Hand-over after the customer visit

The customer builds label printers and motorised air valves and wants one small can-stack stepper motor for both. It is a two-phase bipolar type in the 35 mm frame, with 7.5° steps. Volume is 500,000 a year.

**Drive.** The host has 12 V and two bridges that limit the current to 0.5 A a phase. The customer wants 20 mN m holding with both phases on, 11.8 mN m running, and up to 600 steps/s.

**Fit**
- Two M3 screws 42 mm apart, and a 10 mm pilot hole in a 1 mm bracket.
- The customer presses a 6 mm long pinion on a plain 2 mm h6 shaft.
- At most 22 mm deep behind the bracket, and nothing beyond 28 mm from the shaft's axis except the leads.
- The leads leave 40 to 50° round from a screw, anticlockwise seen from the shaft end. They end in a plug for a four-way, 2 mm PH header 160 mm away.
- At most 85 g.

**Loads.** The pinion puts 3 N sideways on the shaft, 2 mm from its tip, and 1 N along it either way. The shaft must not rattle or shift lengthwise under that, in any position. Fitters pull on the leads, so allow 20 N on the bundle.

**Duty.** Dry indoor air up to 40 °C, no ingress rating, 2,000 running hours without service. The printer's bracket is steel, about 100 x 100 mm. The valve's is plastic. Both want full holding current without a pause.

**Later.** A six-lead version is likely, and should share tooling where that is cheap.

**Cost.** Factory cost of 1.60 euros at most.

We are a mid-sized maker of small motors and actuators. In house we have moulding, turning, presses, grinding, coil winding, welding and electronics assembly. Regular suppliers do die casting, magnets, sintered parts, rolling bearings, springs, rubber and plating.

---

**What the brief comes down to**

- A 7.5° step is 48 steps a turn. With two phases that means 24 magnet poles, and 12 teeth on each of four toothed parts.
- 600 steps/s is 750 rpm.
- The side load acts 7.1 mm outside the middle of the front bearing, and the bearings stand 17.4 mm apart. The front one carries 3 x (17.4 + 7.1) / 17.4 = 4.2 N.
- The axial case is 1 N plus the rotor's own 0.1 N when the shaft stands vertical.

**Getting 48 steps from few tools**

1. *Each phase is a drawn cup closed by a flat inner yoke, with the teeth bent up from both.* A plain tube with separate toothed discs is the alternative. It adds a part to each phase and another joint to its magnetic path, which the cost aim doesn't allow at a million phases a year.

2. *One cup and one yoke serve both phases.* In the cup a tooth, and in the yoke a gap, stands 3.75° off the centre line of the terminals. Turned over, a part lies 7.5° on, which is the offset the phases need. Separate front and rear parts would double the two dearest press tools.

3. *Cups, yokes and the bearings' plates are 0.8 mm galvanised steel DX51D.* A tooth is 2.4 mm wide at the root, 1.2 mm at the tip, and shows about 8 mm² to the magnet. At an assumed 0.3 T it collects 2.4 µWb, or 1.25 T in its 2.4 x 0.8 mm root. In 0.5 mm sheet that becomes 2 T before the coil adds any. In 1.2 mm sheet the estimated 36 g of steel grows to 54 g and the motor to 92 g, over the limit.

4. *The cups are 8 mm deep.* The depth limit, less two plates and the rear bearing's head, would allow 9.4 mm. Eight is enough for the winding below.

**Torque against heat**

5. *Each coil has 12 layers of 12 turns, 144 in all, of 0.30 mm enamelled copper.* The mean diameter is 26.1 mm, so the wire is 12 m long and has 2.9 Ω. Two phases lose 2 x 0.5² x 2.9 = 1.45 W cold, or 1.8 W warm on plastic. At an estimated 24.4 K/W from winding to air, the winding reaches 40 + 1.8 x 24.4 = 84 °C there. With a ferrite magnet the same torque takes 210 turns of 0.25 mm wire and 3 W cold, which the motor bears on plastic only half the time.

6. *The torque depends on leakage.* Twelve pole pairs x 144 turns x 0.5 A x 29 µWb gives 25 mN m a phase, or 35 mN m with both on. About 57% of the flux must reach the coils to hold 20 mN m, and that needs a test. The magnet also loads the teeth harder than ferrite and makes the rotor cog more, so the test must cover running torque too. The teeth taper so that neighbours keep about 0.6 mm between them against an air gap of 0.25 mm, which limits the leakage.

7. *The bobbin is PBT-GF30, for the heat.* An open PBT-GF30 ring clips over its flanges and keeps the winding off the cup.

**Keeping the rotor from cracks and rattle**

8. *The magnet is a bought ring of bonded neodymium, 18 x 13 x 12 mm, glued to a moulded hub.* Moulding the hub straight into the ring saves the glue. But 18 MPa of melt pressure puts 18 x (9² + 6.5²) / (9² − 6.5²) = 57 MPa into a magnet that bears about 35.

9. *The shaft is hardened stainless 420, 2 mm, with a knurl under the hub.* Bending in the front bearing is 3 N x 7.1 mm / 0.785 mm³ = 27 MPa, where hardened 420 bears several hundred.

10. *Two oil-filled sintered bronze bushings carry it.* Ball bearings would run with less friction, but two of them would take a large part of 1.60 euros. Pressure in the front bushing is 4.2 N / (2 x 2.8 mm) = 0.75 MPa at 0.08 m/s, or 0.06 MPa m/s against about 1.8 for oiled bronze. Its 10 mm head also serves as the pilot.

11. *A three-legged spring washer pushes the rotor against the front bushing.* About 1.3 N/mm over 1.2 mm gives 1.5 N, more than the 1.1 N of thrust and weight. Strip 0.01 mm thin cuts that to 1.2 N, and each 0.1 mm of slack in the stack takes 0.13 N more, so the legs' bend must be set for the worst stack. Shimming each motor would still leave some play. A nylon washer at each end of the hub takes the rubbing.

**Where the bearings can sit**

12. *Separate plates hold the bushings.* The flat teeth use up the middle of the cup's floor: after piercing, nothing inside 11.4 mm radius but the teeth remains. So a flange and a rear disc, each with a 6 mm seat, are spot-welded on. Two half-sheared pegs on each cup centre them. The front pair also clocks the flange, so that the leads leave 43° round from a screw.

**Getting four wires out and keeping them there**

13. *The terminals sit on the seam.* Each bobbin has a block with two pins, and the two blocks meet there, so one small board joins all four pins to the leads. Terminals on the rear would have to pass through the toothed floor. The same 4 mm of cover would also bring the depth to 21.6 mm, which leaves only 0.4.

14. *The cover is locked in by the can.* A hook lies behind each cup's wall, and closing the can shuts both in. Hot-melt resin between board and cover grips the insulation and passes a pull on to the hooks. They have 0.1 mm of play, so the pins may feel the start of it, unless the cover is held outward against its hook while the resin sets. The lead slot is 8.0 mm wide inside, enough for six 1.2 mm leads.

**Making**

- Flange, rear plate, cups, yokes and spring washer: stamped. The cup is drawn first, then its teeth are wiped up and its rim notched.
- Bobbins, rings, cover and hub: injection-moulded with draft. The bobbin is moulded round its pins and the hub round the shaft.
- Bushings: pressed from powder with small flats at the chamfers for the punches. The bore is burnished by a sizing pin, never cut, so its pores stay open.
- Shaft: cut from wire, knurled, hardened, then ground on both journals.
- Terminal pins: headed and cut from brass wire, then tinned. Board: 0.8 mm FR4 with plated holes.
- Bought: magnet, thrust washers, resin, leads, and the PH plug.

**Assembly**

1. Weld the flange and rear plate to their empty cups, then press in the bushings and swage them.
2. Wind the bobbins, solder the coil ends to the pins, and clip on the rings. Peg and weld the two yokes back to back.
3. Stand the rear cup mouth up. Lay in the spring washer and rear winding, press in the yokes until their lugs stop them, then add the front winding.
4. Pass the leads through the cover and solder them to the board, and the board to the pins.
5. Slide the cover in 0.9 mm high, drop it behind the rear cup's wall, and inject the resin.
6. Lower in the rotor, press on the front cup until the rims meet, and weld the seam with six laser spots.

The motor can't be opened again. When the pinion is pressed on, the shaft's rear end must be supported through the open rear bushing. A push above about 2.1 N otherwise drives the rotor 0.45 mm back onto that bushing.

**Check against the brief**

| Target | Verdict |
|---|---|
| 7.5° step, two bipolar phases, 12 V | Met |
| 20 mN m holding, 11.8 running | To be tested |
| 600 steps/s | To be tested |
| Screws, pilot, shaft, pinion | Met, with 7.5 mm of shaft free beyond the pilot, except the pilot's fit: head and hole are both 10 mm, so the head needs a minus tolerance |
| Depth 22 mm | Met, 19.1 over the rear bushing |
| 28 mm from the axis | Met, 24.6 at the ears |
| Leads at 40 to 50° | Met, 43° |
| Header 160 mm away | Met, 200 mm leads |
| 85 g | Met, 74 g estimated |
| 3 N sideways | Met for strength; rattle to be tested, as the bushings leave about 0.02 mm of play, and a smaller sizing pin would cut it |
| 1 N along the shaft, no rattle | To be tested; the spring should give 1.5 N against 1.1 N, before tolerances |
| 20 N on the leads | To be tested; the hooks should bear about 80 N |
| Full current on steel, 40 °C | To be tested; winding estimated at 61 °C |
| Full current on plastic | To be tested; winding estimated at 84 °C |
| 2,000 hours | To be tested; it depends on the bushings' oil and open pores, and on the nylon washers, whose wear slackens the spring |
| Six-lead version | Met for the cover; the board and the bobbins' terminal blocks would be new |
| Dry air, no ingress rating | Met; no seals |
| 500,000 a year | Not shown; cycle times have to be worked out |
| 1.60 euros | Not costed; the magnet costs more than ferrite, while shared cup and yoke tools, plain bushings and a welded can serve it |

Before I release it, the whole cost with the magnet's price, the torque, full current on plastic and the other open points above have to be checked; the printer waits too, as one motor must serve both.

design.py (build123d, millimetres) builds the pieces and their assembly, and ends with product, the parts list, where each made piece names the folder of its shop programs. Its other words: bodies: what moves as one, the first standing still; joins: how the copies of a body hold; joints: a tree, each at 0 in the pose drawn; flexible: thin and springy; cables: drawn only; order: each copy with the way it comes from, and how far; show: about six seconds of the product at work; set: formed after fitting; part_of: the larger machine; in_place: wound, tied or threaded where it sits; yearly: how many are made in a year; spec: the ratings, loads, sizes and flows of such a product; drives: what moves each axis; tools: tool points with their payload.

FILE: design.py
"""Can-stack stepper motor, 35 mm: two bipolar phases, 7.5 degrees a step, 12 V."""
import math

from build123d import *


SHEET = 0.8                     # cups, yokes and both plates
CORNER = 0.4                    # corners of punches
LEAD_IN = 0.3                   # chamfers where pieces enter each other

# Flange and rear plate
HOLE_PITCH = 42                 # the 35 mm frame's standard face: two M3 screws, 42 apart
MOUNT_HOLE = 3.2
EAR_R = 3.6
FLANGE_W = 32
REAR_PLATE_D = 32
SEAT_D = 6                      # H7 seat of a bushing
PEG_D = 1.6                     # half-sheared pegs of cups and yokes
PLATE_PEG_AT, PLATE_PEG_H = 13.5, 0.2   # two on a cup's floor centre and clock its plate
PLATE_PIT_D, PLATE_PIT_H = 1.65, 0.24   # their seats: coined into the flange's back, pierced in the rear plate

# Cups
CAN_D = 35
CUP_H = 8
SHOULDER_R = 1.8
SLIT_W, SLIT_H = 4.8, 0.4       # slit in the seam
SLIT_ANGLE = 70                 # round from the terminals
LUG_W, LUG_Y = 4, 6             # a yoke's lug, which clocks it in its cup and is shut in by the other cup's rim, and its place behind the axis
LUG_NOTCH_W = LUG_W + 0.1
TERMINAL_ANGLE = -47            # turns the stator's -Y side, which carries the terminals
CUP_BORE = CAN_D - 2 * SHEET
SLIT_Y = -CAN_D / 2 * math.cos(math.radians(SLIT_ANGLE))

# Claw teeth, the same on cups and yokes
TEETH = 12                      # 24 poles a phase
BORE_D = 18.5
TOOTH_ROOT, TOOTH_TIP = 2.4, 1.2
TOOTH_H = 6.5                   # from the outer face
TOOTH_BEND = 0.65               # inner radius
RELIEF_R = 11.4                 # floor of the gaps between the teeth
TOOTH_PITCH = 360 / TEETH
STEP = TOOTH_PITCH / 4
CUP_TOOTH = -90 + STEP / 2      # half a step off the terminals: turned over, a cup lies one step on
YOKE_TOOTH = -90 - STEP / 2 + TOOTH_PITCH / 2
BEND_START = BORE_D / 2 + SHEET + TOOTH_BEND

# Inner yokes
YOKE_D = CUP_BORE + 0.06        # tight in the cup's mouth to close the magnetic path; the seam's welds hold it
YOKE_CUT_W, YOKE_CUT_Y = 6, -13.5       # room for the terminal block
YOKE_PEG_AT = 10                # x and y of the pegs and their holes
PEG_H, PEG_HOLE = 0.4, 1.7

# Bobbins, coils and pins
WALL = 0.8
BOBBIN_BORE = 20.6
BOBBIN_CHAMFER = 0.45           # clears the teeth's bends
BOBBIN_D = 30.4
BOBBIN_H = 6.1
BARREL_D = 22.3
PIP_D, PIP_AT = 1, 12.2         # three pips near the barrel, which the cup's floor crushes: they take up the stack's tolerance
PIP_POINT, PIP_CRUSH = 0.1, 0.2     # their tips, and how much higher they stand than their room
PIP_H = CUP_H - 2 * SHEET - BOBBIN_H + PIP_CRUSH
DOWEL_D, DOWEL_TIP, DOWEL_H = 1.5, 1.1, 0.3     # cones that clock the bobbin in the pits behind the yoke's pegs
GROOVE_W, GROOVE_Z = 1, 1.25    # the start of the winding lies in it, under the turns; width and floor
GROOVE_Y = -BARREL_D / 2 - 0.3  # its inner end
BLOCK_W, BLOCK_H = 5.4, SHEET + WALL    # terminal block, flush with the flange's inner face and so clear of the wire's path
BLOCK_FACE, BLOCK_HEEL = -17.4, YOKE_CUT_Y - 0.3
PIN_D, PIN_L, PIN_POINT = 0.6, 4, 0.1
PIN_X, PIN_Z = 1.5, BLOCK_H / 2
PIN_DEPTH = 1.6                 # length in the block
PIN_HEAD_D, PIN_HEAD_H = 0.9, 0.3   # anchors it there
PINS = [Location((x, BLOCK_FACE + PIN_DEPTH, PIN_Z), (90, 0, 0)) for x in (-PIN_X, PIN_X)]
WIRE_D = 0.3                    # enamelled copper, 2.9 ohms a phase
LAYERS, TURNS = 12, 12          # 144 turns
WIRE_PITCH = 0.32               # over the enamel
COIL_OHMS = 2.9                 # 12 m of wire
COIL_H = TURNS * WIRE_PITCH + WIRE_D
COIL_D = BARREL_D + 2 * LAYERS * WIRE_PITCH
RING_BORE = BOBBIN_D - 0.4      # free: the open ring springs onto the bobbin's flanges
RING_WALL, RING_H = 0.9, 5.9
RING_LEAD = 0.4                 # chamfer that spreads it

# Terminal cover and lead board
COVER_W, COVER_H = 11.6, 10.4
COVER_FACE = -21.5
COVER_WALL, COVER_ROOF = 0.9, 0.7   # front and sides; roof and floor
COVER_INSIDE = COVER_FACE + COVER_WALL
COVER_EDGE = 0.3
WING_W, WING_T = 14, 1.1
COVER_PLAY = 0.1                # to the can, on every side
HOOK_W, HOOK_H, HOOK_T = 5, 0.9, 1.1    # one behind each cup's wall; the closed can locks them in, and they bear a pull of 80 N
HOOK_RAMP = 0.5                 # on their noses
COVER_LIFT = HOOK_H             # the cover goes in so much too high; then its lower hook drops behind the rear cup's wall
NOTCH_W, NOTCH_H = COVER_W + 2 * COVER_PLAY, COVER_H / 2 + COVER_PLAY   # all four walls of the cover stand in it
NOTCH_LEAD = 0.5                # its corners at the rim, under the wings
SLOT_W, SLOT_H, SLOT_Z = 8.4, 1.8, -3.2     # the mouth of the lead slot
SLOT_THROAT = 1.4               # its height inside, where the leads still slide freely
LEAD_D, LEAD_PITCH = 1.2, 1.8
POT_TOP = -1.2                  # the potting fills the room before the board up to here
BOARD_W, BOARD_H, BOARD_T = 9.4, 6.9, 0.8   # the lifted cover's floor passes under it
BOARD_Y = BLOCK_FACE - 0.8      # the coil ends are wrapped in this gap
BOARD_FRONT = BOARD_Y - BOARD_T
WRAP_Y = (BLOCK_FACE + BOARD_Y) / 2
BOARD_CORNER = 0.5
BOARD_HOLE, LEAD_HOLE = 0.9, 0.7    # for the pins and for the leads' tinned ends
LEAD_Z = -2.4                   # row of the lead holes
PIN_HOLES = [(x, z) for z in (PIN_Z, -PIN_Z) for x in (-PIN_X, PIN_X)]
LEAD_HOLES = [((k - 1.5) * LEAD_PITCH, LEAD_Z) for k in range(4)]
LEAD_SLANT = (0, COVER_INSIDE - BOARD_FRONT, SLOT_Z - LEAD_Z)

# Bushings
HEAD_D, HEAD_H = 10, 1.5        # the pilot that centres the motor in its host
BUSH_BORE = 2.02                # sized over a pin; oversize, since the shaft must keep its standard size
BUSH_GRIP = 0.03                # interference in the seat
NOSE_D, NOSE_H = 5.5, 0.9       # inside the plate
COLLAR_D, COLLAR_H = 6.8, 0.35  # swaged over the plate
BUSH_EDGE, BORE_EDGE = 0.15, 0.2
BUSH_LAND = 0.1                 # each chamfer ends in a flat for the powder punch

# Rotor
SHAFT_D = 2                     # 2 h6, for a pressed-on pinion
SHAFT_L = 27.5
SHAFT_OUT = 9                   # above the flange
SHAFT_CHAMFER = 0.3
KNURL_D, KNURL_L = 2.2, 8
AIR_GAP = 0.25
MAGNET_D = BORE_D - 2 * AIR_GAP
MAGNET_BORE, MAGNET_L = 13, 12
KEYS, KEY_W, KEY_H = 3, 2, 1    # notches in the magnet's front end
KEY_PLAY = 0.1                  # round the hub's keys, filled by the glue
SLEEVE_D = MAGNET_BORE - 0.04   # centres the magnet at the lip; its draft leaves the glue line
BOSS_D = 4.4
HUB_WALL = 1
LIP_D = 15
WASHER_BORE, WASHER_D, WASHER_T = 1.95, 5, 0.3  # tight on the shaft, and so captive

# Spring washer
SPRING_T = 0.15                 # 1.3 N a mm, legs and ring together
SPRING_BORE, SPRING_D = 2.4, 5.6
LEGS, LEG_W = 3, 2
LEG_ROOT, LEG_L, LEG_BEND = 3.3, 7, 1   # start of the bend, straight length, inner radius
LEG_ANGLE = 11                  # as fitted: 0.45 of travel is left above the rear bushing
LEG_FREE = 10                   # bent this much further: 1.5 N, against 1.1 N of rotor and rated thrust
SPRING_H = LEG_BEND * (1 - math.cos(math.radians(LEG_ANGLE))) + LEG_L * math.sin(math.radians(LEG_ANGLE)) + SPRING_T

# Plug: JST PHR-4, mates with a 2 mm PH header
PLUG_W, PLUG_L, PLUG_H, PLUG_PITCH = 9.8, 6.85, 4.5, 2
PLUG_COLLAR, PLUG_RIB, PLUG_Z = 1, 0.8, 1.7
PLUG_CAVITY, PLUG_ENTRY, PLUG_SOCKET = 2, 1.5, 0.9
PLUG_AT, PLUG_ANGLE = (-29, -46), -22   # the leads are 200 long and drawn short
BUNDLE = [(0.5, -1.35, 0), (0.35, -0.6, 1), (0.1, 0.6, 1), (-0.1, 1.35, 0)]     # each lead's swerve from the slot, and its place in the bundle: across, under
BUNDLE_WAY = [(24, 4.9), (12, 2.9)]     # distance from the plug, height

# Heights above the floor; the motor stands on its rear bushing
Z_REAR = HEAD_H + SHEET
Z_SEAM = Z_REAR + CUP_H
Z_FRONT = Z_SEAM + CUP_H
Z_FACE = Z_FRONT + SHEET
HUB_FRONT = CUP_H - NOSE_H - WASHER_T   # thrust faces, from the magnet's middle
HUB_REAR = SPRING_H + WASHER_T - CUP_H
SHAFT_FRONT = CUP_H + SHEET + SHAFT_OUT
SHAFT_REAR = SHAFT_FRONT - SHAFT_L

UP = (Align.CENTER, Align.CENTER, Align.MIN)
DRAFT = 0.5


def lean(height, angle=DRAFT):
    """What a drafted wall gains over a height."""
    return height * math.tan(math.radians(angle))


def flange_corners():
    """The diamond's corners, each with the radius that rounds it."""
    slant = math.acos((FLANGE_W / 2 - EAR_R) / (HOLE_PITCH / 2))
    tip = HOLE_PITCH / 2 + EAR_R / math.cos(slant)
    side = FLANGE_W / 2 / math.sin(slant)
    return [(tip, 0, EAR_R), (0, side, FLANGE_W / 2), (-tip, 0, EAR_R), (0, -side, FLANGE_W / 2)]


def plate_pegs(angle):
    """The two pegs of a cup's floor, or their seats in a plate."""
    return PolarLocations(PLATE_PEG_AT, 2, angle)


def make_flange():
    """The seats for the cup's pegs lie in line with the ears, and leave the face plain."""
    with BuildPart() as flange:
        with BuildSketch() as outline:
            Polygon(*[(x, y) for x, y, _ in flange_corners()], align=None)
            for x, y, radius in flange_corners():
                fillet(outline.vertices().sort_by_distance((x, y, 0))[0], radius)
        extrude(amount=SHEET)
        Hole(SEAT_D / 2)
        with GridLocations(HOLE_PITCH, 0, 2, 1):
            Hole(MOUNT_HOLE / 2)
        with plate_pegs(0):
            Cylinder(PLATE_PIT_D / 2, PLATE_PIT_H, align=UP, mode=Mode.SUBTRACT)
    return flange.part


def make_rear_plate():
    with BuildPart() as plate:
        Cylinder(REAR_PLATE_D / 2, SHEET, align=UP)
        Hole(SEAT_D / 2)
        with plate_pegs(TERMINAL_ANGLE):
            Hole(PLATE_PIT_D / 2)
    return plate.part


def claw_tooth():
    """One tooth on +X, bent up from a plate that lies on z = 0."""
    knee = SHEET + TOOTH_BEND
    with BuildPart() as tooth:
        with BuildSketch(Plane.XZ):
            with Locations((BEND_START, knee)):
                Circle(knee)
                Circle(TOOTH_BEND, mode=Mode.SUBTRACT)
                Rectangle(knee, knee, align=Align.MAX, mode=Mode.INTERSECT)
        extrude(amount=TOOTH_ROOT / 2, both=True)
        with BuildSketch(Plane.YZ.offset(BORE_D / 2)):
            Polygon((-TOOTH_ROOT / 2, knee), (TOOTH_ROOT / 2, knee), (TOOTH_TIP / 2, TOOTH_H), (-TOOTH_TIP / 2, TOOTH_H), align=None)
        extrude(amount=SHEET)
    return tooth.part


def claw_window(first_tooth):
    """The opening that the teeth leave in a plate once they stand up."""
    with BuildSketch() as window:
        Circle(RELIEF_R)
        with PolarLocations(BEND_START, TEETH, first_tooth):
            Rectangle(TOOTH_ROOT, TOOTH_ROOT, align=(Align.MIN, Align.CENTER), mode=Mode.SUBTRACT)
        fillet([v for v in window.vertices() if math.hypot(v.X, v.Y) > RELIEF_R - 0.01], CORNER)
    return window.sketch


def rim_notch(middle, width, depth, lead):
    """The outline of a straight notch in a cup's rim, across and high, with a flared mouth."""
    past = 0.05
    half = [(width / 2, CUP_H - depth), (width / 2, CUP_H - lead), (width / 2 + lead + past, CUP_H + past)]
    return [(middle + across, z) for across, z in [*half, *[(-across, z) for across, z in half[::-1]]]]


COVER_NOTCH = rim_notch(0, NOTCH_W, NOTCH_H, NOTCH_LEAD)
LUG_NOTCH = rim_notch(LUG_Y, LUG_NOTCH_W, SHEET, LEAD_IN)


def make_cup():
    """Floor on z = 0. Its mouth is chamfered for the yoke, and its rim notched for the cover, the yoke's lug and the slit in the seam."""
    tooth, window = claw_tooth(), claw_window(CUP_TOOTH)
    with BuildPart() as cup:
        Cylinder(CAN_D / 2, CUP_H, align=UP, rotation=(0, 0, -90))
        fillet(cup.edges().sort_by(Axis.Z)[0], SHOULDER_R)
        offset(amount=-SHEET, openings=cup.faces().sort_by(Axis.Z)[-1])
        chamfer(cup.faces().sort_by(Axis.Z)[-1].inner_wires()[0].edges(), LEAD_IN)
        extrude(window, amount=SHEET, mode=Mode.SUBTRACT)
        with PolarLocations(0, TEETH, CUP_TOOTH):
            add(tooth)
        with BuildSketch(Plane.XZ.offset(RELIEF_R)):
            Polygon(*COVER_NOTCH, align=None)
        extrude(amount=CAN_D / 2, mode=Mode.SUBTRACT)
        with BuildSketch(Plane.YZ):
            Polygon(*LUG_NOTCH, align=None)
        extrude(amount=-CAN_D / 2, mode=Mode.SUBTRACT)
        with Locations((-CUP_BORE / 2, SLIT_Y, CUP_H)):
            Box(6, SLIT_W, 2 * SLIT_H, mode=Mode.SUBTRACT)
        with plate_pegs(TERMINAL_ANGLE):
            with Locations((0, 0, -PLATE_PEG_H)):
                Cylinder(PEG_D / 2, PLATE_PEG_H, align=UP)
            with Locations((0, 0, SHEET - PLATE_PEG_H)):
                Cylinder(PEG_D / 2, PLATE_PEG_H, align=UP, mode=Mode.SUBTRACT)
    return cup.part


def yoke_pegs():
    return [(YOKE_PEG_AT, YOKE_PEG_AT), (-YOKE_PEG_AT, -YOKE_PEG_AT)]


def make_inner_yoke():
    """Back on z = 0. Its lug ends flush with the can."""
    tooth, window = claw_tooth(), claw_window(YOKE_TOOTH)
    with BuildPart() as yoke:
        with BuildSketch() as outline:
            with Locations((0, LUG_Y)):
                Rectangle(CAN_D / 2, LUG_W, align=(Align.MIN, Align.CENTER))
            Circle(CAN_D / 2, mode=Mode.INTERSECT)
            Circle(YOKE_D / 2)
            with Locations((0, YOKE_CUT_Y)):
                Rectangle(YOKE_CUT_W, 5, align=(Align.CENTER, Align.MAX), mode=Mode.SUBTRACT)
            fillet([v for v in outline.vertices() if v.Y < YOKE_CUT_Y + 0.01], CORNER)
        extrude(amount=SHEET)
        extrude(window, amount=SHEET, mode=Mode.SUBTRACT)
        with PolarLocations(0, TEETH, YOKE_TOOTH):
            add(tooth)
        # Back to back, each yoke's pegs enter the other's holes.
        with Locations(*[(-x, y) for x, y in yoke_pegs()]):
            Hole(PEG_HOLE / 2)
        with Locations(*yoke_pegs()):
            with Locations((0, 0, -PEG_H)):
                Cylinder(PEG_D / 2, PEG_H, align=UP)
            with Locations((0, 0, SHEET - PEG_H)):
                Cylinder(PEG_D / 2, PEG_H, align=UP, mode=Mode.SUBTRACT)
    return yoke.part


def start_groove():
    """The way of the winding's start, from the barrel out through the terminal block; it widens outward."""
    with BuildPart() as groove:
        with BuildSketch(Plane.XZ.offset(-GROOVE_Y)):
            with Locations((0, GROOVE_Z)):
                Rectangle(GROOVE_W, BLOCK_H - GROOVE_Z, align=(Align.CENTER, Align.MIN))
        extrude(amount=GROOVE_Y - BLOCK_FACE, taper=-DRAFT)
    return groove.part


def make_bobbin():
    """z = 0 is the seam between the phases; the spool stands on its yoke. Its pips are drawn as moulded, into the floor that crushes them."""
    low, high = SHEET, SHEET + BOBBIN_H
    bore, barrel, rim = BOBBIN_BORE / 2, BARREL_D / 2, BOBBIN_D / 2
    root = WALL + lean(rim - barrel, 1)
    pin, groove = make_terminal_pin(), start_groove()
    with BuildPart() as bobbin:
        with BuildSketch(Plane.XZ) as section:
            Polygon((bore + lean(BOBBIN_H), low), (rim, low), (rim, low + WALL), (barrel, low + root),
                    (barrel, high - root), (rim, high - WALL), (rim, high), (bore, high), align=None)
            chamfer(section.vertices().sort_by(Axis.X)[:2], BOBBIN_CHAMFER)
            fillet([v for v in section.vertices() if abs(v.X - barrel) < 0.01], WALL / 4)
        revolve(axis=Axis.Z)
        # The terminal block reaches down into the yoke's cut-out and meets the other bobbin's on the seam.
        with BuildSketch(Plane.XZ.offset(-BLOCK_FACE)) as block:
            Rectangle(BLOCK_W, BLOCK_H, align=(Align.CENTER, Align.MIN))
            chamfer(block.vertices().group_by(Axis.Y)[0], LEAD_IN)
        extrude(amount=BLOCK_FACE - BLOCK_HEEL)
        add(groove, mode=Mode.SUBTRACT)
        with Locations(*PINS):
            add(pin, mode=Mode.SUBTRACT)
        with Locations(*[(x, y, low - DOWEL_H) for x, y in yoke_pegs()]):
            Cone(DOWEL_TIP / 2, DOWEL_D / 2, DOWEL_H, align=UP)
        with Locations((0, 0, high)), PolarLocations(PIP_AT, 3, 90):
            Cone(PIP_D / 2, PIP_POINT / 2, PIP_H, align=UP)
    return bobbin.part


def make_coil():
    with BuildPart() as coil:
        with BuildSketch():
            Circle(COIL_D / 2)
            Circle(BARREL_D / 2, mode=Mode.SUBTRACT)
        extrude(amount=COIL_H)
    return coil.part


def make_coil_ring():
    """A clip that keeps the winding off the cup; it is open at the terminals, where the bobbin's block keys it."""
    bore, taper = RING_BORE / 2, lean(RING_H)
    with BuildPart() as ring:
        with BuildSketch(Plane.XZ):
            Polygon((bore, RING_LEAD), (bore + RING_LEAD, 0), (bore + RING_WALL + taper, 0), (bore + RING_WALL, RING_H), (bore + taper, RING_H), align=None)
        revolve(axis=Axis.Z)
        with BuildSketch(Plane.XZ):
            gap = YOKE_CUT_W / 2
            Polygon((-gap, 0), (gap, 0), (gap + taper, RING_H), (-gap - taper, RING_H), align=None)
        extrude(amount=CAN_D / 2, mode=Mode.SUBTRACT)
    return ring.part


def make_terminal_pin():
    with BuildPart() as pin:
        Cylinder(PIN_D / 2, PIN_L, align=UP)
        chamfer(pin.edges().sort_by(Axis.Z)[-1], PIN_POINT)
        Cylinder(PIN_HEAD_D / 2, PIN_HEAD_H, align=UP)
    return pin.part


def make_lead_board():
    with BuildPart() as board:
        with BuildSketch():
            RectangleRounded(BOARD_W, BOARD_H, BOARD_CORNER)
            with Locations(*PIN_HOLES):
                Circle(BOARD_HOLE / 2, mode=Mode.SUBTRACT)
            with Locations(*LEAD_HOLES):
                Circle(LEAD_HOLE / 2, mode=Mode.SUBTRACT)
        extrude(amount=BOARD_T)
    return board.part


def cover_room(length):
    """The cover's hollow, over a length from its front wall toward the axis."""
    with BuildPart() as room:
        with BuildSketch(Plane.XZ.offset(-COVER_INSIDE)):
            RectangleRounded(COVER_W - 2 * COVER_WALL, COVER_H - 2 * COVER_ROOF, CORNER)
        extrude(amount=-length, taper=-DRAFT)
    return room.part


def lead_slot():
    """A funnel, wide outside, where the leads' free ends are pushed in."""
    with BuildPart() as slot:
        for y, width, height in ((COVER_FACE, SLOT_W, SLOT_H), (COVER_INSIDE, SLOT_W - SLOT_H + SLOT_THROAT, SLOT_THROAT)):
            with BuildSketch(Plane.XZ.offset(-y)):
                with Locations((0, SLOT_Z)):
                    RectangleRounded(width, height, COVER_EDGE)
        loft(ruled=True)
    return slot.part


def cover_plan(less):
    """The cover seen from above, smaller all round by less: the box, which reaches through the can's wall, and the wings on the can."""
    toward_face = (Align.CENTER, Align.MAX)
    with BuildSketch() as box:
        Rectangle(COVER_W - 2 * less, -COVER_FACE - less, align=toward_face)
        Circle(CUP_BORE / 2 + COVER_PLAY + less, mode=Mode.SUBTRACT)
    with BuildSketch() as plan:
        Circle(CAN_D / 2 + COVER_PLAY + WING_T - less)
        Rectangle(WING_W - 2 * less, CAN_D + 2 * (COVER_PLAY + WING_T), align=toward_face, mode=Mode.INTERSECT)
        Circle(CAN_D / 2 + COVER_PLAY + less, mode=Mode.SUBTRACT)
        add(box.sketch)
        corners = [v for v in plan.vertices() if abs(v.X) > COVER_W / 4]
        fillet([v for v in corners if abs(v.X) > COVER_W / 2 + 0.5 or not CAN_D / 2 < math.hypot(v.X, v.Y) < -COVER_INSIDE], COVER_EDGE)
    return plan.sketch


def cover_hooks():
    """Roof and floor run on into the can, and each ends in a hook that follows the cup's bore."""
    roof, under = COVER_H / 2, COVER_H / 2 - COVER_ROOF
    catch, crest = CUP_BORE / 2 - COVER_PLAY, roof + HOOK_H
    nose, edge = catch - HOOK_T, 2 * COVER_PLAY
    with BuildPart() as hooks:
        with BuildSketch(Plane.YZ):
            Polygon((CAN_D / 2, under), (CAN_D / 2, roof), (catch, roof), (catch, crest - edge), (catch - edge, crest), (nose + HOOK_RAMP, crest),
                    (nose, crest - HOOK_RAMP), (nose, under + LEAD_IN), (nose + LEAD_IN, under), align=None)
        revolve(axis=Axis.Z)
        Box(HOOK_W, CAN_D, 2 * crest, align=(Align.CENTER, Align.MAX, Align.CENTER), mode=Mode.INTERSECT)
        mirror(about=Plane.XY)
    return hooks.part


def make_terminal_cover():
    """About the motor's axis, z = 0 at the seam. It is hung in the rear cup's notch, and the front cup shuts it in for good."""
    room, slot, hooks, bottom, top = cover_room(8), lead_slot(), cover_hooks(), cover_plan(0), cover_plan(lean(COVER_H))
    with BuildPart() as cover:
        for z, plan in ((-COVER_H / 2, bottom), (COVER_H / 2, top)):
            with BuildSketch(Plane.XY.offset(z)):
                add(plan)
        loft(ruled=True)
        fillet(cover.faces().sort_by(Axis.Z)[-1].edges(), COVER_EDGE / 1.5)
        add(hooks)
        add(room, mode=Mode.SUBTRACT)
        add(slot, mode=Mode.SUBTRACT)
    return cover.part


def make_lead_potting():
    """The strain relief: it grips the leads' insulation and bears on the cover's front wall, so that a pull passes by the joints and pins."""
    floor, depth = COVER_ROOF - COVER_H / 2, BOARD_FRONT - COVER_INSIDE
    with BuildPart() as potting:
        with Locations((0, COVER_INSIDE, floor)):
            Box(SLOT_W, depth, POT_TOP - floor, align=(Align.CENTER, Align.MIN, Align.MIN))
        with Locations(*[Plane((x, BOARD_FRONT, z), z_dir=LEAD_SLANT) for x, z in LEAD_HOLES]):
            Cylinder(LEAD_D / 2, 4 * depth, mode=Mode.SUBTRACT)
    return potting.part


def bushing_section(inner_end):
    """Half section of a bushing: head on z = 0, spigot through the plate, then the given points."""
    bore, spigot, end = BUSH_BORE / 2, (SEAT_D + BUSH_GRIP) / 2, -SHEET - NOSE_H
    land, mouth = HEAD_H - BUSH_EDGE, bore + BUSH_LAND + BORE_EDGE
    with BuildSketch(Plane.XZ) as section:
        Polygon((mouth, HEAD_H), (bore + BUSH_LAND, HEAD_H - BORE_EDGE), (bore, HEAD_H - BORE_EDGE),
                (bore, end + BORE_EDGE), (bore + BUSH_LAND, end + BORE_EDGE), (mouth, end), *inner_end, (spigot, 0), (HEAD_D / 2, 0),
                (HEAD_D / 2, land), (HEAD_D / 2 - BUSH_LAND, land), (HEAD_D / 2 - BUSH_LAND - BUSH_EDGE, HEAD_H), align=None)
    return section.sketch


def make_bushing():
    """As set: a ring punch has pushed the spigot's skin down into a collar behind the plate."""
    collar = -SHEET - COLLAR_H
    section = bushing_section([(NOSE_D / 2, -SHEET - NOSE_H), (NOSE_D / 2, collar), (COLLAR_D / 2, collar),
                               (COLLAR_D / 2, -SHEET), ((SEAT_D + BUSH_GRIP) / 2, -SHEET)])
    with BuildPart() as bushing:
        revolve(section, axis=Axis.Z)
    return bushing.part


def make_shaft():
    """z = 0 in the middle of the knurl, which the hub is moulded on."""
    with BuildPart() as shaft:
        with Locations((0, 0, SHAFT_REAR)):
            Cylinder(SHAFT_D / 2, SHAFT_L, align=UP)
        chamfer(shaft.edges().filter_by(GeomType.CIRCLE), SHAFT_CHAMFER)
        Cylinder(KNURL_D / 2, KNURL_L)
    return shaft.part


def magnet_keys(play):
    """The notches in the magnet's front end, or with play the hub's keys in them."""
    with BuildPart() as keys:
        with Locations((0, 0, MAGNET_L / 2)), PolarLocations(MAGNET_BORE / 2, KEYS):
            Box(2 * (KEY_H - play), KEY_W - 2 * play, KEY_H - play, align=(Align.CENTER, Align.CENTER, Align.MAX))
    return keys.part


def make_ring_magnet():
    keys = magnet_keys(0)
    with BuildPart() as magnet:
        Cylinder(MAGNET_D / 2, MAGNET_L)
        Hole(MAGNET_BORE / 2)
        chamfer(magnet.edges().filter_by(GeomType.CIRCLE), LEAD_IN)
        add(keys, mode=Mode.SUBTRACT)
    return magnet.part


def hub_pocket(less):
    """One pocket between boss, sleeve and two ribs, smaller all round by less."""
    with BuildSketch() as pocket:
        Circle(MAGNET_BORE / 2 - HUB_WALL - less)
        Circle(BOSS_D / 2 + less, mode=Mode.SUBTRACT)
        with Locations((WALL / 2 + less, WALL / 2 + less)):
            Rectangle(MAGNET_BORE, MAGNET_BORE, align=Align.MIN, mode=Mode.INTERSECT)
        fillet(pocket.vertices(), CORNER)
    return pocket.sketch


def make_rotor_hub():
    """Moulded on the shaft. The brittle magnet is glued on afterwards, up to the lip and over the keys."""
    boss, sleeve, end = BOSS_D / 2, SLEEVE_D / 2, MAGNET_L / 2
    tail, inside = sleeve - lean(MAGNET_L), MAGNET_BORE / 2 - HUB_WALL
    keys, shaft, mouth, floor = magnet_keys(KEY_PLAY), make_shaft(), hub_pocket(0), hub_pocket(lean(end, 1))
    with BuildPart() as pockets:
        for z, outline in ((end, mouth), (HUB_WALL / 2, floor)):
            with BuildSketch(Plane.XY.offset(z)):
                add(outline)
        loft(ruled=True)
        fillet(pockets.faces().sort_by(Axis.Z)[0].edges(), HUB_WALL / 4)
        mirror(about=Plane.XY)
    with BuildPart() as hub:
        with BuildSketch(Plane.XZ):
            Polygon((0, HUB_REAR), (boss, HUB_REAR), (boss, -end), (tail - LEAD_IN, -end), (tail, LEAD_IN - end), (sleeve, end), (LIP_D / 2, end),
                    (LIP_D / 2, HUB_FRONT), (inside, HUB_FRONT), (inside, end), (boss, end), (boss, HUB_FRONT), (0, HUB_FRONT), align=None)
        revolve(axis=Axis.Z)
        add(keys)
        with PolarLocations(0, 4):
            add(pockets.part, mode=Mode.SUBTRACT)
        add(shaft, mode=Mode.SUBTRACT)
    return hub.part


def make_thrust_washer():
    with BuildPart() as washer:
        Cylinder(WASHER_D / 2, WASHER_T, align=UP)
        Hole(WASHER_BORE / 2)
    return washer.part


def make_spring_washer():
    """Its ring lies on z = 0 and its legs slope down, as fitted."""
    with BuildPart() as leg:
        with BuildSketch(Plane.XZ):
            with BuildLine():
                root = Line((SPRING_BORE / 2 + 0.5, SPRING_T / 2), (LEG_ROOT, SPRING_T / 2))
                knee = JernArc(root @ 1, root % 1, LEG_BEND + SPRING_T / 2, -LEG_ANGLE)
                PolarLine(knee @ 1, LEG_L, -LEG_ANGLE)
            trace(line_width=SPRING_T)
        extrude(amount=LEG_W / 2, both=True)
    with BuildPart() as spring:
        Cylinder(SPRING_D / 2, SPRING_T, align=UP)
        Hole(SPRING_BORE / 2)
        with PolarLocations(0, LEGS):
            add(leg.part)
    return spring.part


def make_plug():
    """The leads enter at y = 0; it mates toward -Y."""
    from_back = (Align.CENTER, Align.MAX, Align.MIN)
    with BuildPart() as plug:
        Box(PLUG_W - PLUG_COLLAR, PLUG_L, 2 * PLUG_Z, align=from_back)
        Box(PLUG_W, PLUG_COLLAR, PLUG_H, align=from_back)
        with GridLocations(2 * PLUG_PITCH, 0, 2, 1):    # ribs that key it
            Box(PLUG_RIB, PLUG_L - PLUG_COLLAR, PLUG_H - PLUG_COLLAR / 2, align=from_back)
        for y, size in ((0, PLUG_ENTRY), (-PLUG_L, PLUG_SOCKET)):
            with Locations((0, y, PLUG_Z)), GridLocations(PLUG_PITCH, 0, 4, 1):
                Box(size, 2 * PLUG_CAVITY, size, mode=Mode.SUBTRACT)
    return plug.part


STATOR = Location((0, 0, Z_SEAM), (0, 0, TERMINAL_ANGLE))   # on the seam, terminals turned between -X and -Y
OVER = Rotation(0, 180, 0)
PHASES = [STATOR, STATOR * OVER]                            # front, rear
ROTOR = Location((0, 0, Z_SEAM))
PLUG = Location((*PLUG_AT, 0), (0, 0, PLUG_ANGLE))
COIL_Z = SHEET + (BOBBIN_H - COIL_H) / 2

if __name__ == "__main__":
    cup, yoke, bobbin, coil, ring = make_cup(), make_inner_yoke(), make_bobbin(), make_coil(), make_coil_ring()
    pin, bushing, washer = make_terminal_pin(), make_bushing(), make_thrust_washer()
    assembly = Compound(children=[
        *[phase * Pos(0, 0, CUP_H) * OVER * cup for phase in PHASES],  # Cup
        Pos(0, 0, Z_FRONT) * make_flange(),  # Flange-1
        STATOR * Pos(0, 0, -CUP_H - SHEET) * make_rear_plate(),  # Rear plate-1
        *[phase * Pos(0, 0, CUP_H + SHEET) * bushing for phase in PHASES],  # Bushing
        *[phase * yoke for phase in PHASES],  # Inner yoke
        *[phase * bobbin for phase in PHASES],  # Bobbin
        *[phase * Pos(0, 0, COIL_Z) * coil for phase in PHASES],  # Coil
        *[phase * Pos(0, 0, SHEET) * ring for phase in PHASES],  # Coil ring
        *[phase * place * pin for phase in PHASES for place in PINS],  # Terminal pin
        STATOR * Location((0, BOARD_Y, 0), (90, 0, 0)) * make_lead_board(),  # Lead board-1
        STATOR * make_terminal_cover(),  # Terminal cover-1
        STATOR * make_lead_potting(),  # Lead potting-1
        STATOR * Location((0, 0, SPRING_H - SPRING_T - CUP_H), (0, 0, CUP_TOOTH + TOOTH_PITCH / 2)) * make_spring_washer(),  # Spring washer-1
        ROTOR * make_shaft(),  # Shaft-1
        ROTOR * make_rotor_hub(),  # Rotor hub-1
        ROTOR * make_ring_magnet(),  # Ring magnet-1
        *[ROTOR * Pos(0, 0, z) * washer for z in (HUB_FRONT, HUB_REAR - WASHER_T)],  # Thrust washer
        PLUG * make_plug(),  # Plug-1
    ])


def heading(place, toward):
    """A direction in a part's own frame, as the product sees it."""
    return list((place * Pos(toward)).position - place.position)


def way(place, *points):
    """Points of a cable's way, each with its direction, given in a part's own frame."""
    return [["stator", list((place * Pos(at)).position), heading(place, toward)] for at, toward in points]


def coil_start(phase):
    """From the barrel along the groove under the turns, and round the block's face to the soldered wrap on the left pin."""
    z, out = GROOVE_Z + WIRE_D / 2, (0, -1, 0)
    return {"d": WIRE_D, "finish": "copper", "through": way(phase, ((0, GROOVE_Y - WIRE_D, z), out), ((0, WRAP_Y + 1, z), out),
                                                             ((-1, WRAP_Y, z), (-1, 0, 0)), ((-PIN_X, WRAP_Y, z), (-1, 0, 0)))}


def coil_finish(phase):
    """From the outer layer over the terminal block and down to the soldered wrap on the right pin."""
    above, out, down = BLOCK_H + WIRE_D, (0, -1, 0), (0, 0, -1)
    return {"d": WIRE_D, "finish": "copper", "through": way(phase, ((PIN_X, -COIL_D / 2 + WIRE_D, above), out), ((PIN_X, WRAP_Y + 1, above), out),
                                                             ((PIN_X, WRAP_Y, PIN_Z + PIN_D / 2), down))}


def lead(k, colour):
    """From its hole in the board through the potting and the cover's slot, down in a bundle with the others, and into the plug."""
    x, (swerve, across, under) = LEAD_HOLES[k][0], BUNDLE[k]
    falling = (0, -1, -0.2)
    return {"d": LEAD_D, "finish": colour + " plastic", "through": [
        *way(STATOR, ((x, BOARD_FRONT, LEAD_Z), LEAD_SLANT), ((x, COVER_INSIDE, SLOT_Z), (0, -1, -0.3)),
             ((x + swerve, COVER_INSIDE - 2, SLOT_Z - 0.5), (swerve, -1, -0.2))),
        *way(PLUG, *[((across, y, z - under), falling) for y, z in BUNDLE_WAY], (((k - 1.5) * PLUG_PITCH, 0.1 - PLUG_CAVITY, PLUG_Z), (0, -1, 0)))]}


ABOVE, BELOW, TERMINAL_SIDE = [0, 0, 1], [0, 0, -1], heading(STATOR, (0, -1, 0))

product = {
    "name": "Can-stack stepper motor, 35 mm",
    "yearly": 500000,
    "part_of": "printer or valve drive",
    "pieces": {
        "Flange": {"folder": "flange", "material": "galvanised steel DX51D", "finish": "zinc steel"},
        "Rear plate": {"folder": "rear_plate", "material": "galvanised steel DX51D", "finish": "zinc steel"},
        "Cup": {"folder": "cup", "material": "galvanised steel DX51D", "finish": "zinc steel"},
        "Inner yoke": {"folder": "inner_yoke", "material": "galvanised steel DX51D", "finish": "zinc steel"},
        "Bushing": {"folder": "bushing", "material": "sintered bronze", "finish": "bronze", "set": True},
        "Bobbin": {"folder": "bobbin", "material": "PBT-GF30", "finish": "white plastic"},
        "Coil": {"folder": "coil", "material": "copper", "finish": "copper"},
        "Coil ring": {"folder": "coil_ring", "material": "PBT-GF30", "finish": "white plastic", "flexible": True},
        "Terminal pin": {"folder": "terminal_pin", "material": "brass C260", "finish": "tin"},
        "Lead board": {"folder": "lead_board", "material": "FR4", "finish": "green plastic"},
        "Terminal cover": {"folder": "terminal_cover", "material": "PA6", "finish": "black plastic"},
        "Spring washer": {"folder": "spring_washer", "material": "stainless spring steel 301", "finish": "stainless steel", "flexible": True},
        "Shaft": {"folder": "shaft", "material": "stainless steel 420", "finish": "stainless steel"},
        "Rotor hub": {"folder": "rotor_hub", "material": "PBT-GF30", "finish": "white plastic"},
        "Ring magnet": {"bought": "bonded neodymium ring magnet 18 x 13 x 12, 24 poles", "material": "bonded NdFeB", "finish": "dark grey paint", "grams": 8.7},
        "Thrust washer": {"bought": "nylon thrust washer 1.95 x 5 x 0.3, push fit on a 2 mm shaft", "material": "PA6", "finish": "white plastic"},
        "Lead potting": {"bought": "polyamide hot-melt potting resin, softens at 160 C", "material": "PA6", "finish": "black plastic"},
        "Plug": {"bought": "JST PHR-4 power plug with crimp contacts, 12 V 2 A", "material": "PA6", "finish": "white plastic", "grams": 0.3},
    },
    "bodies": {"stator": ["Cup-1"], "rotor": ["Shaft-1", "Rotor hub-1", "Ring magnet-1", "Thrust washer-1", "Thrust washer-2"]},
    "joins": [
        ["Flange-1", "Cup-1", "weld"], ["Rear plate-1", "Cup-2", "weld"],   # four spot welds each, from inside the empty cup; a flat electrode leaves the face unmarked
        ["Inner yoke-1", "Inner yoke-2", "weld"],                           # spot welds
        ["Inner yoke-1", "Cup-1", "press"], ["Inner yoke-2", "Cup-2", "press"],
        ["Cup-1", "Cup-2", "weld"],                                         # the seam: six flush laser spots of 3 J, 0.5 deep, at 45, 90 and 150 degrees each way from the cover
        ["Bushing-1", "Flange-1", "stake"], ["Bushing-2", "Rear plate-1", "stake"],
        ["Coil-1", "Bobbin-1", "linked"], ["Coil-2", "Bobbin-2", "linked"],     # wire wound on its spool
        ["Coil ring-1", "Bobbin-1", "press"], ["Coil ring-2", "Bobbin-2", "press"],     # sprung over both flanges
        *[[f"Terminal pin-{k + 1}", f"Bobbin-{k // 2 + 1}", "overmould"] for k in range(4)],
        *[[f"Terminal pin-{k + 1}", "Lead board-1", "solder"] for k in range(4)],
        ["Lead potting-1", "Lead board-1", "glue"], ["Lead potting-1", "Terminal cover-1", "glue"],
        ["Rotor hub-1", "Shaft-1", "overmould"], ["Rotor hub-1", "Ring magnet-1", "glue"],  # epoxy, for 120 C
        ["Thrust washer-1", "Shaft-1", "press"], ["Thrust washer-2", "Shaft-1", "press"],
    ],
    "joints": [{"name": "shaft", "type": "hinge", "on": "stator", "moves": "rotor", "at": [0, 0, Z_SEAM], "axis": [0, 0, 1]}],
    # Direct drive: 11.8 mN m running, 20 holding with both phases on, up to 600 steps a second.
    "drives": [{"joint": "shaft", "by": ["Coil-1", "Ring magnet-1"], "rated": 0.0118, "peak": 0.02, "speed": 600 * STEP}],
    "tools": [{"on": "Shaft-1", "at": [0, 0, Z_FACE + SHAFT_OUT], "payload_kg": 0.1}],
    # Supply: 12 V, 1 A from the host, through its two current-limiting H-bridges and the plug; the 28 AWG leads, in PVC for 105 C, bear 1 A each.
    # Phase A, the front coil, 0.5 A: blue and white leads, the board's outer tracks, the upper pins.
    # Phase B, the rear coil, 0.5 A: red and black leads, the board's inner tracks, the lower pins.
    # Heat: 1.45 W cold. 0.5 A is continuous. On a steel bracket of 80 x 80 x 1 or more, 1.7 W warm: winding 61 C and can 54 C in air of 40 C.
    # On plastic or in free air, 1.8 W warm: winding 84 C, can 77 C.
    # The plug's ways are A, B, B', A'.
    # There is no brake, encoder, sensor or stop circuit: current holds the shaft, and the host cuts it.
    "cables": [*[lead(k, colour) for k, colour in enumerate(("blue", "red", "black", "white"))],
               *[end(phase) for phase in PHASES for end in (coil_start, coil_finish)]],
    "order": [
        # Each plate sits on its cup's two pegs and is welded there, before anything that heat would spoil.
        {"group": "rear", "steps": [{"put": ["Cup-2"]}, {"put": ["Rear plate-1"], "from": BELOW, "travel": 10}, {"put": ["Bushing-2"], "from": BELOW, "travel": 10}]},
        {"group": "front", "steps": [{"put": ["Cup-1"]}, {"put": ["Flange-1"], "from": ABOVE, "travel": 10}, {"put": ["Bushing-1"], "from": ABOVE, "travel": 10}]},
        *[{"group": f"winding {n}", "steps": [{"put": [f"Terminal pin-{2 * n - 1}", f"Terminal pin-{2 * n}"]},
                                              {"put": [f"Bobbin-{n}"], "from": heading(STATOR, (0, 1, 0)), "travel": 6},
                                              {"put": [f"Coil-{n}"], "in_place": "wound"},
                                              {"put": [f"Coil ring-{n}"], "from": side, "travel": 12}]} for n, side in ((1, ABOVE), (2, BELOW))],
        {"group": "yokes", "steps": [{"put": ["Inner yoke-2"]}, {"put": ["Inner yoke-1"], "from": ABOVE, "travel": 10}]},
        {"group": "rotor", "steps": [
            {"put": ["Shaft-1"]}, {"put": ["Rotor hub-1"], "from": ABOVE, "travel": 30}, {"put": ["Ring magnet-1"], "from": BELOW, "travel": 20},
            {"put": ["Thrust washer-1"], "from": ABOVE, "travel": 15}, {"put": ["Thrust washer-2"], "from": BELOW, "travel": 8}]},
        # The motor is stacked in the rear cup, mouth up, so that each piece lies on the one before.
        {"put": ["@rear"]},
        {"put": ["Spring washer-1"], "from": ABOVE, "travel": 15},
        {"put": ["@winding 2"], "from": ABOVE, "travel": 12},
        {"put": ["@yokes"], "from": ABOVE, "travel": 12},       # pressed in flush with the rim, where the two lugs stop them
        {"put": ["@winding 1"], "from": ABOVE, "travel": 12},
        # The leads come with their plug on; their tinned ends go through the cover's slot into the board, and the cover slides after.
        {"put": ["Lead board-1"], "from": TERMINAL_SIDE, "travel": 6},
        {"put": ["Terminal cover-1"], "path": [[0, 0, COVER_LIFT], [12 * part for part in TERMINAL_SIDE]]},
        {"put": ["Lead potting-1"], "in_place": "poured"},      # injected at the slot, while the cover is held home
        {"put": ["@rotor"], "from": ABOVE, "travel": 25},
        {"put": ["@front"], "from": ABOVE, "travel": 25},       # pressed on until the rims meet, and held so for the seam's welds
        {"put": ["Plug-1"], "from": ABOVE, "travel": 10},
    ],
    "show": [*[{"move": {"shaft": STEP * k}, "seconds": 0.25} for k in range(1, 7)],
             {"move": {"shaft": 720}, "seconds": 2.5, "steady": True}, {"move": {"shaft": 0}, "seconds": 2, "steady": True}],
    "spec": {"grams": 74, "volts": 12, "watts": 1.45, "mates": [["Flange-1", f"holes {HOLE_PITCH}"]],
             "loads": [{"on": "Shaft-1", "newtons": 3, "way": [1, 0, 0], "at": [0, 0, Z_FACE + SHAFT_OUT - 2]}, {"joint": "shaft", "newton_metres": 0.02}]},
}
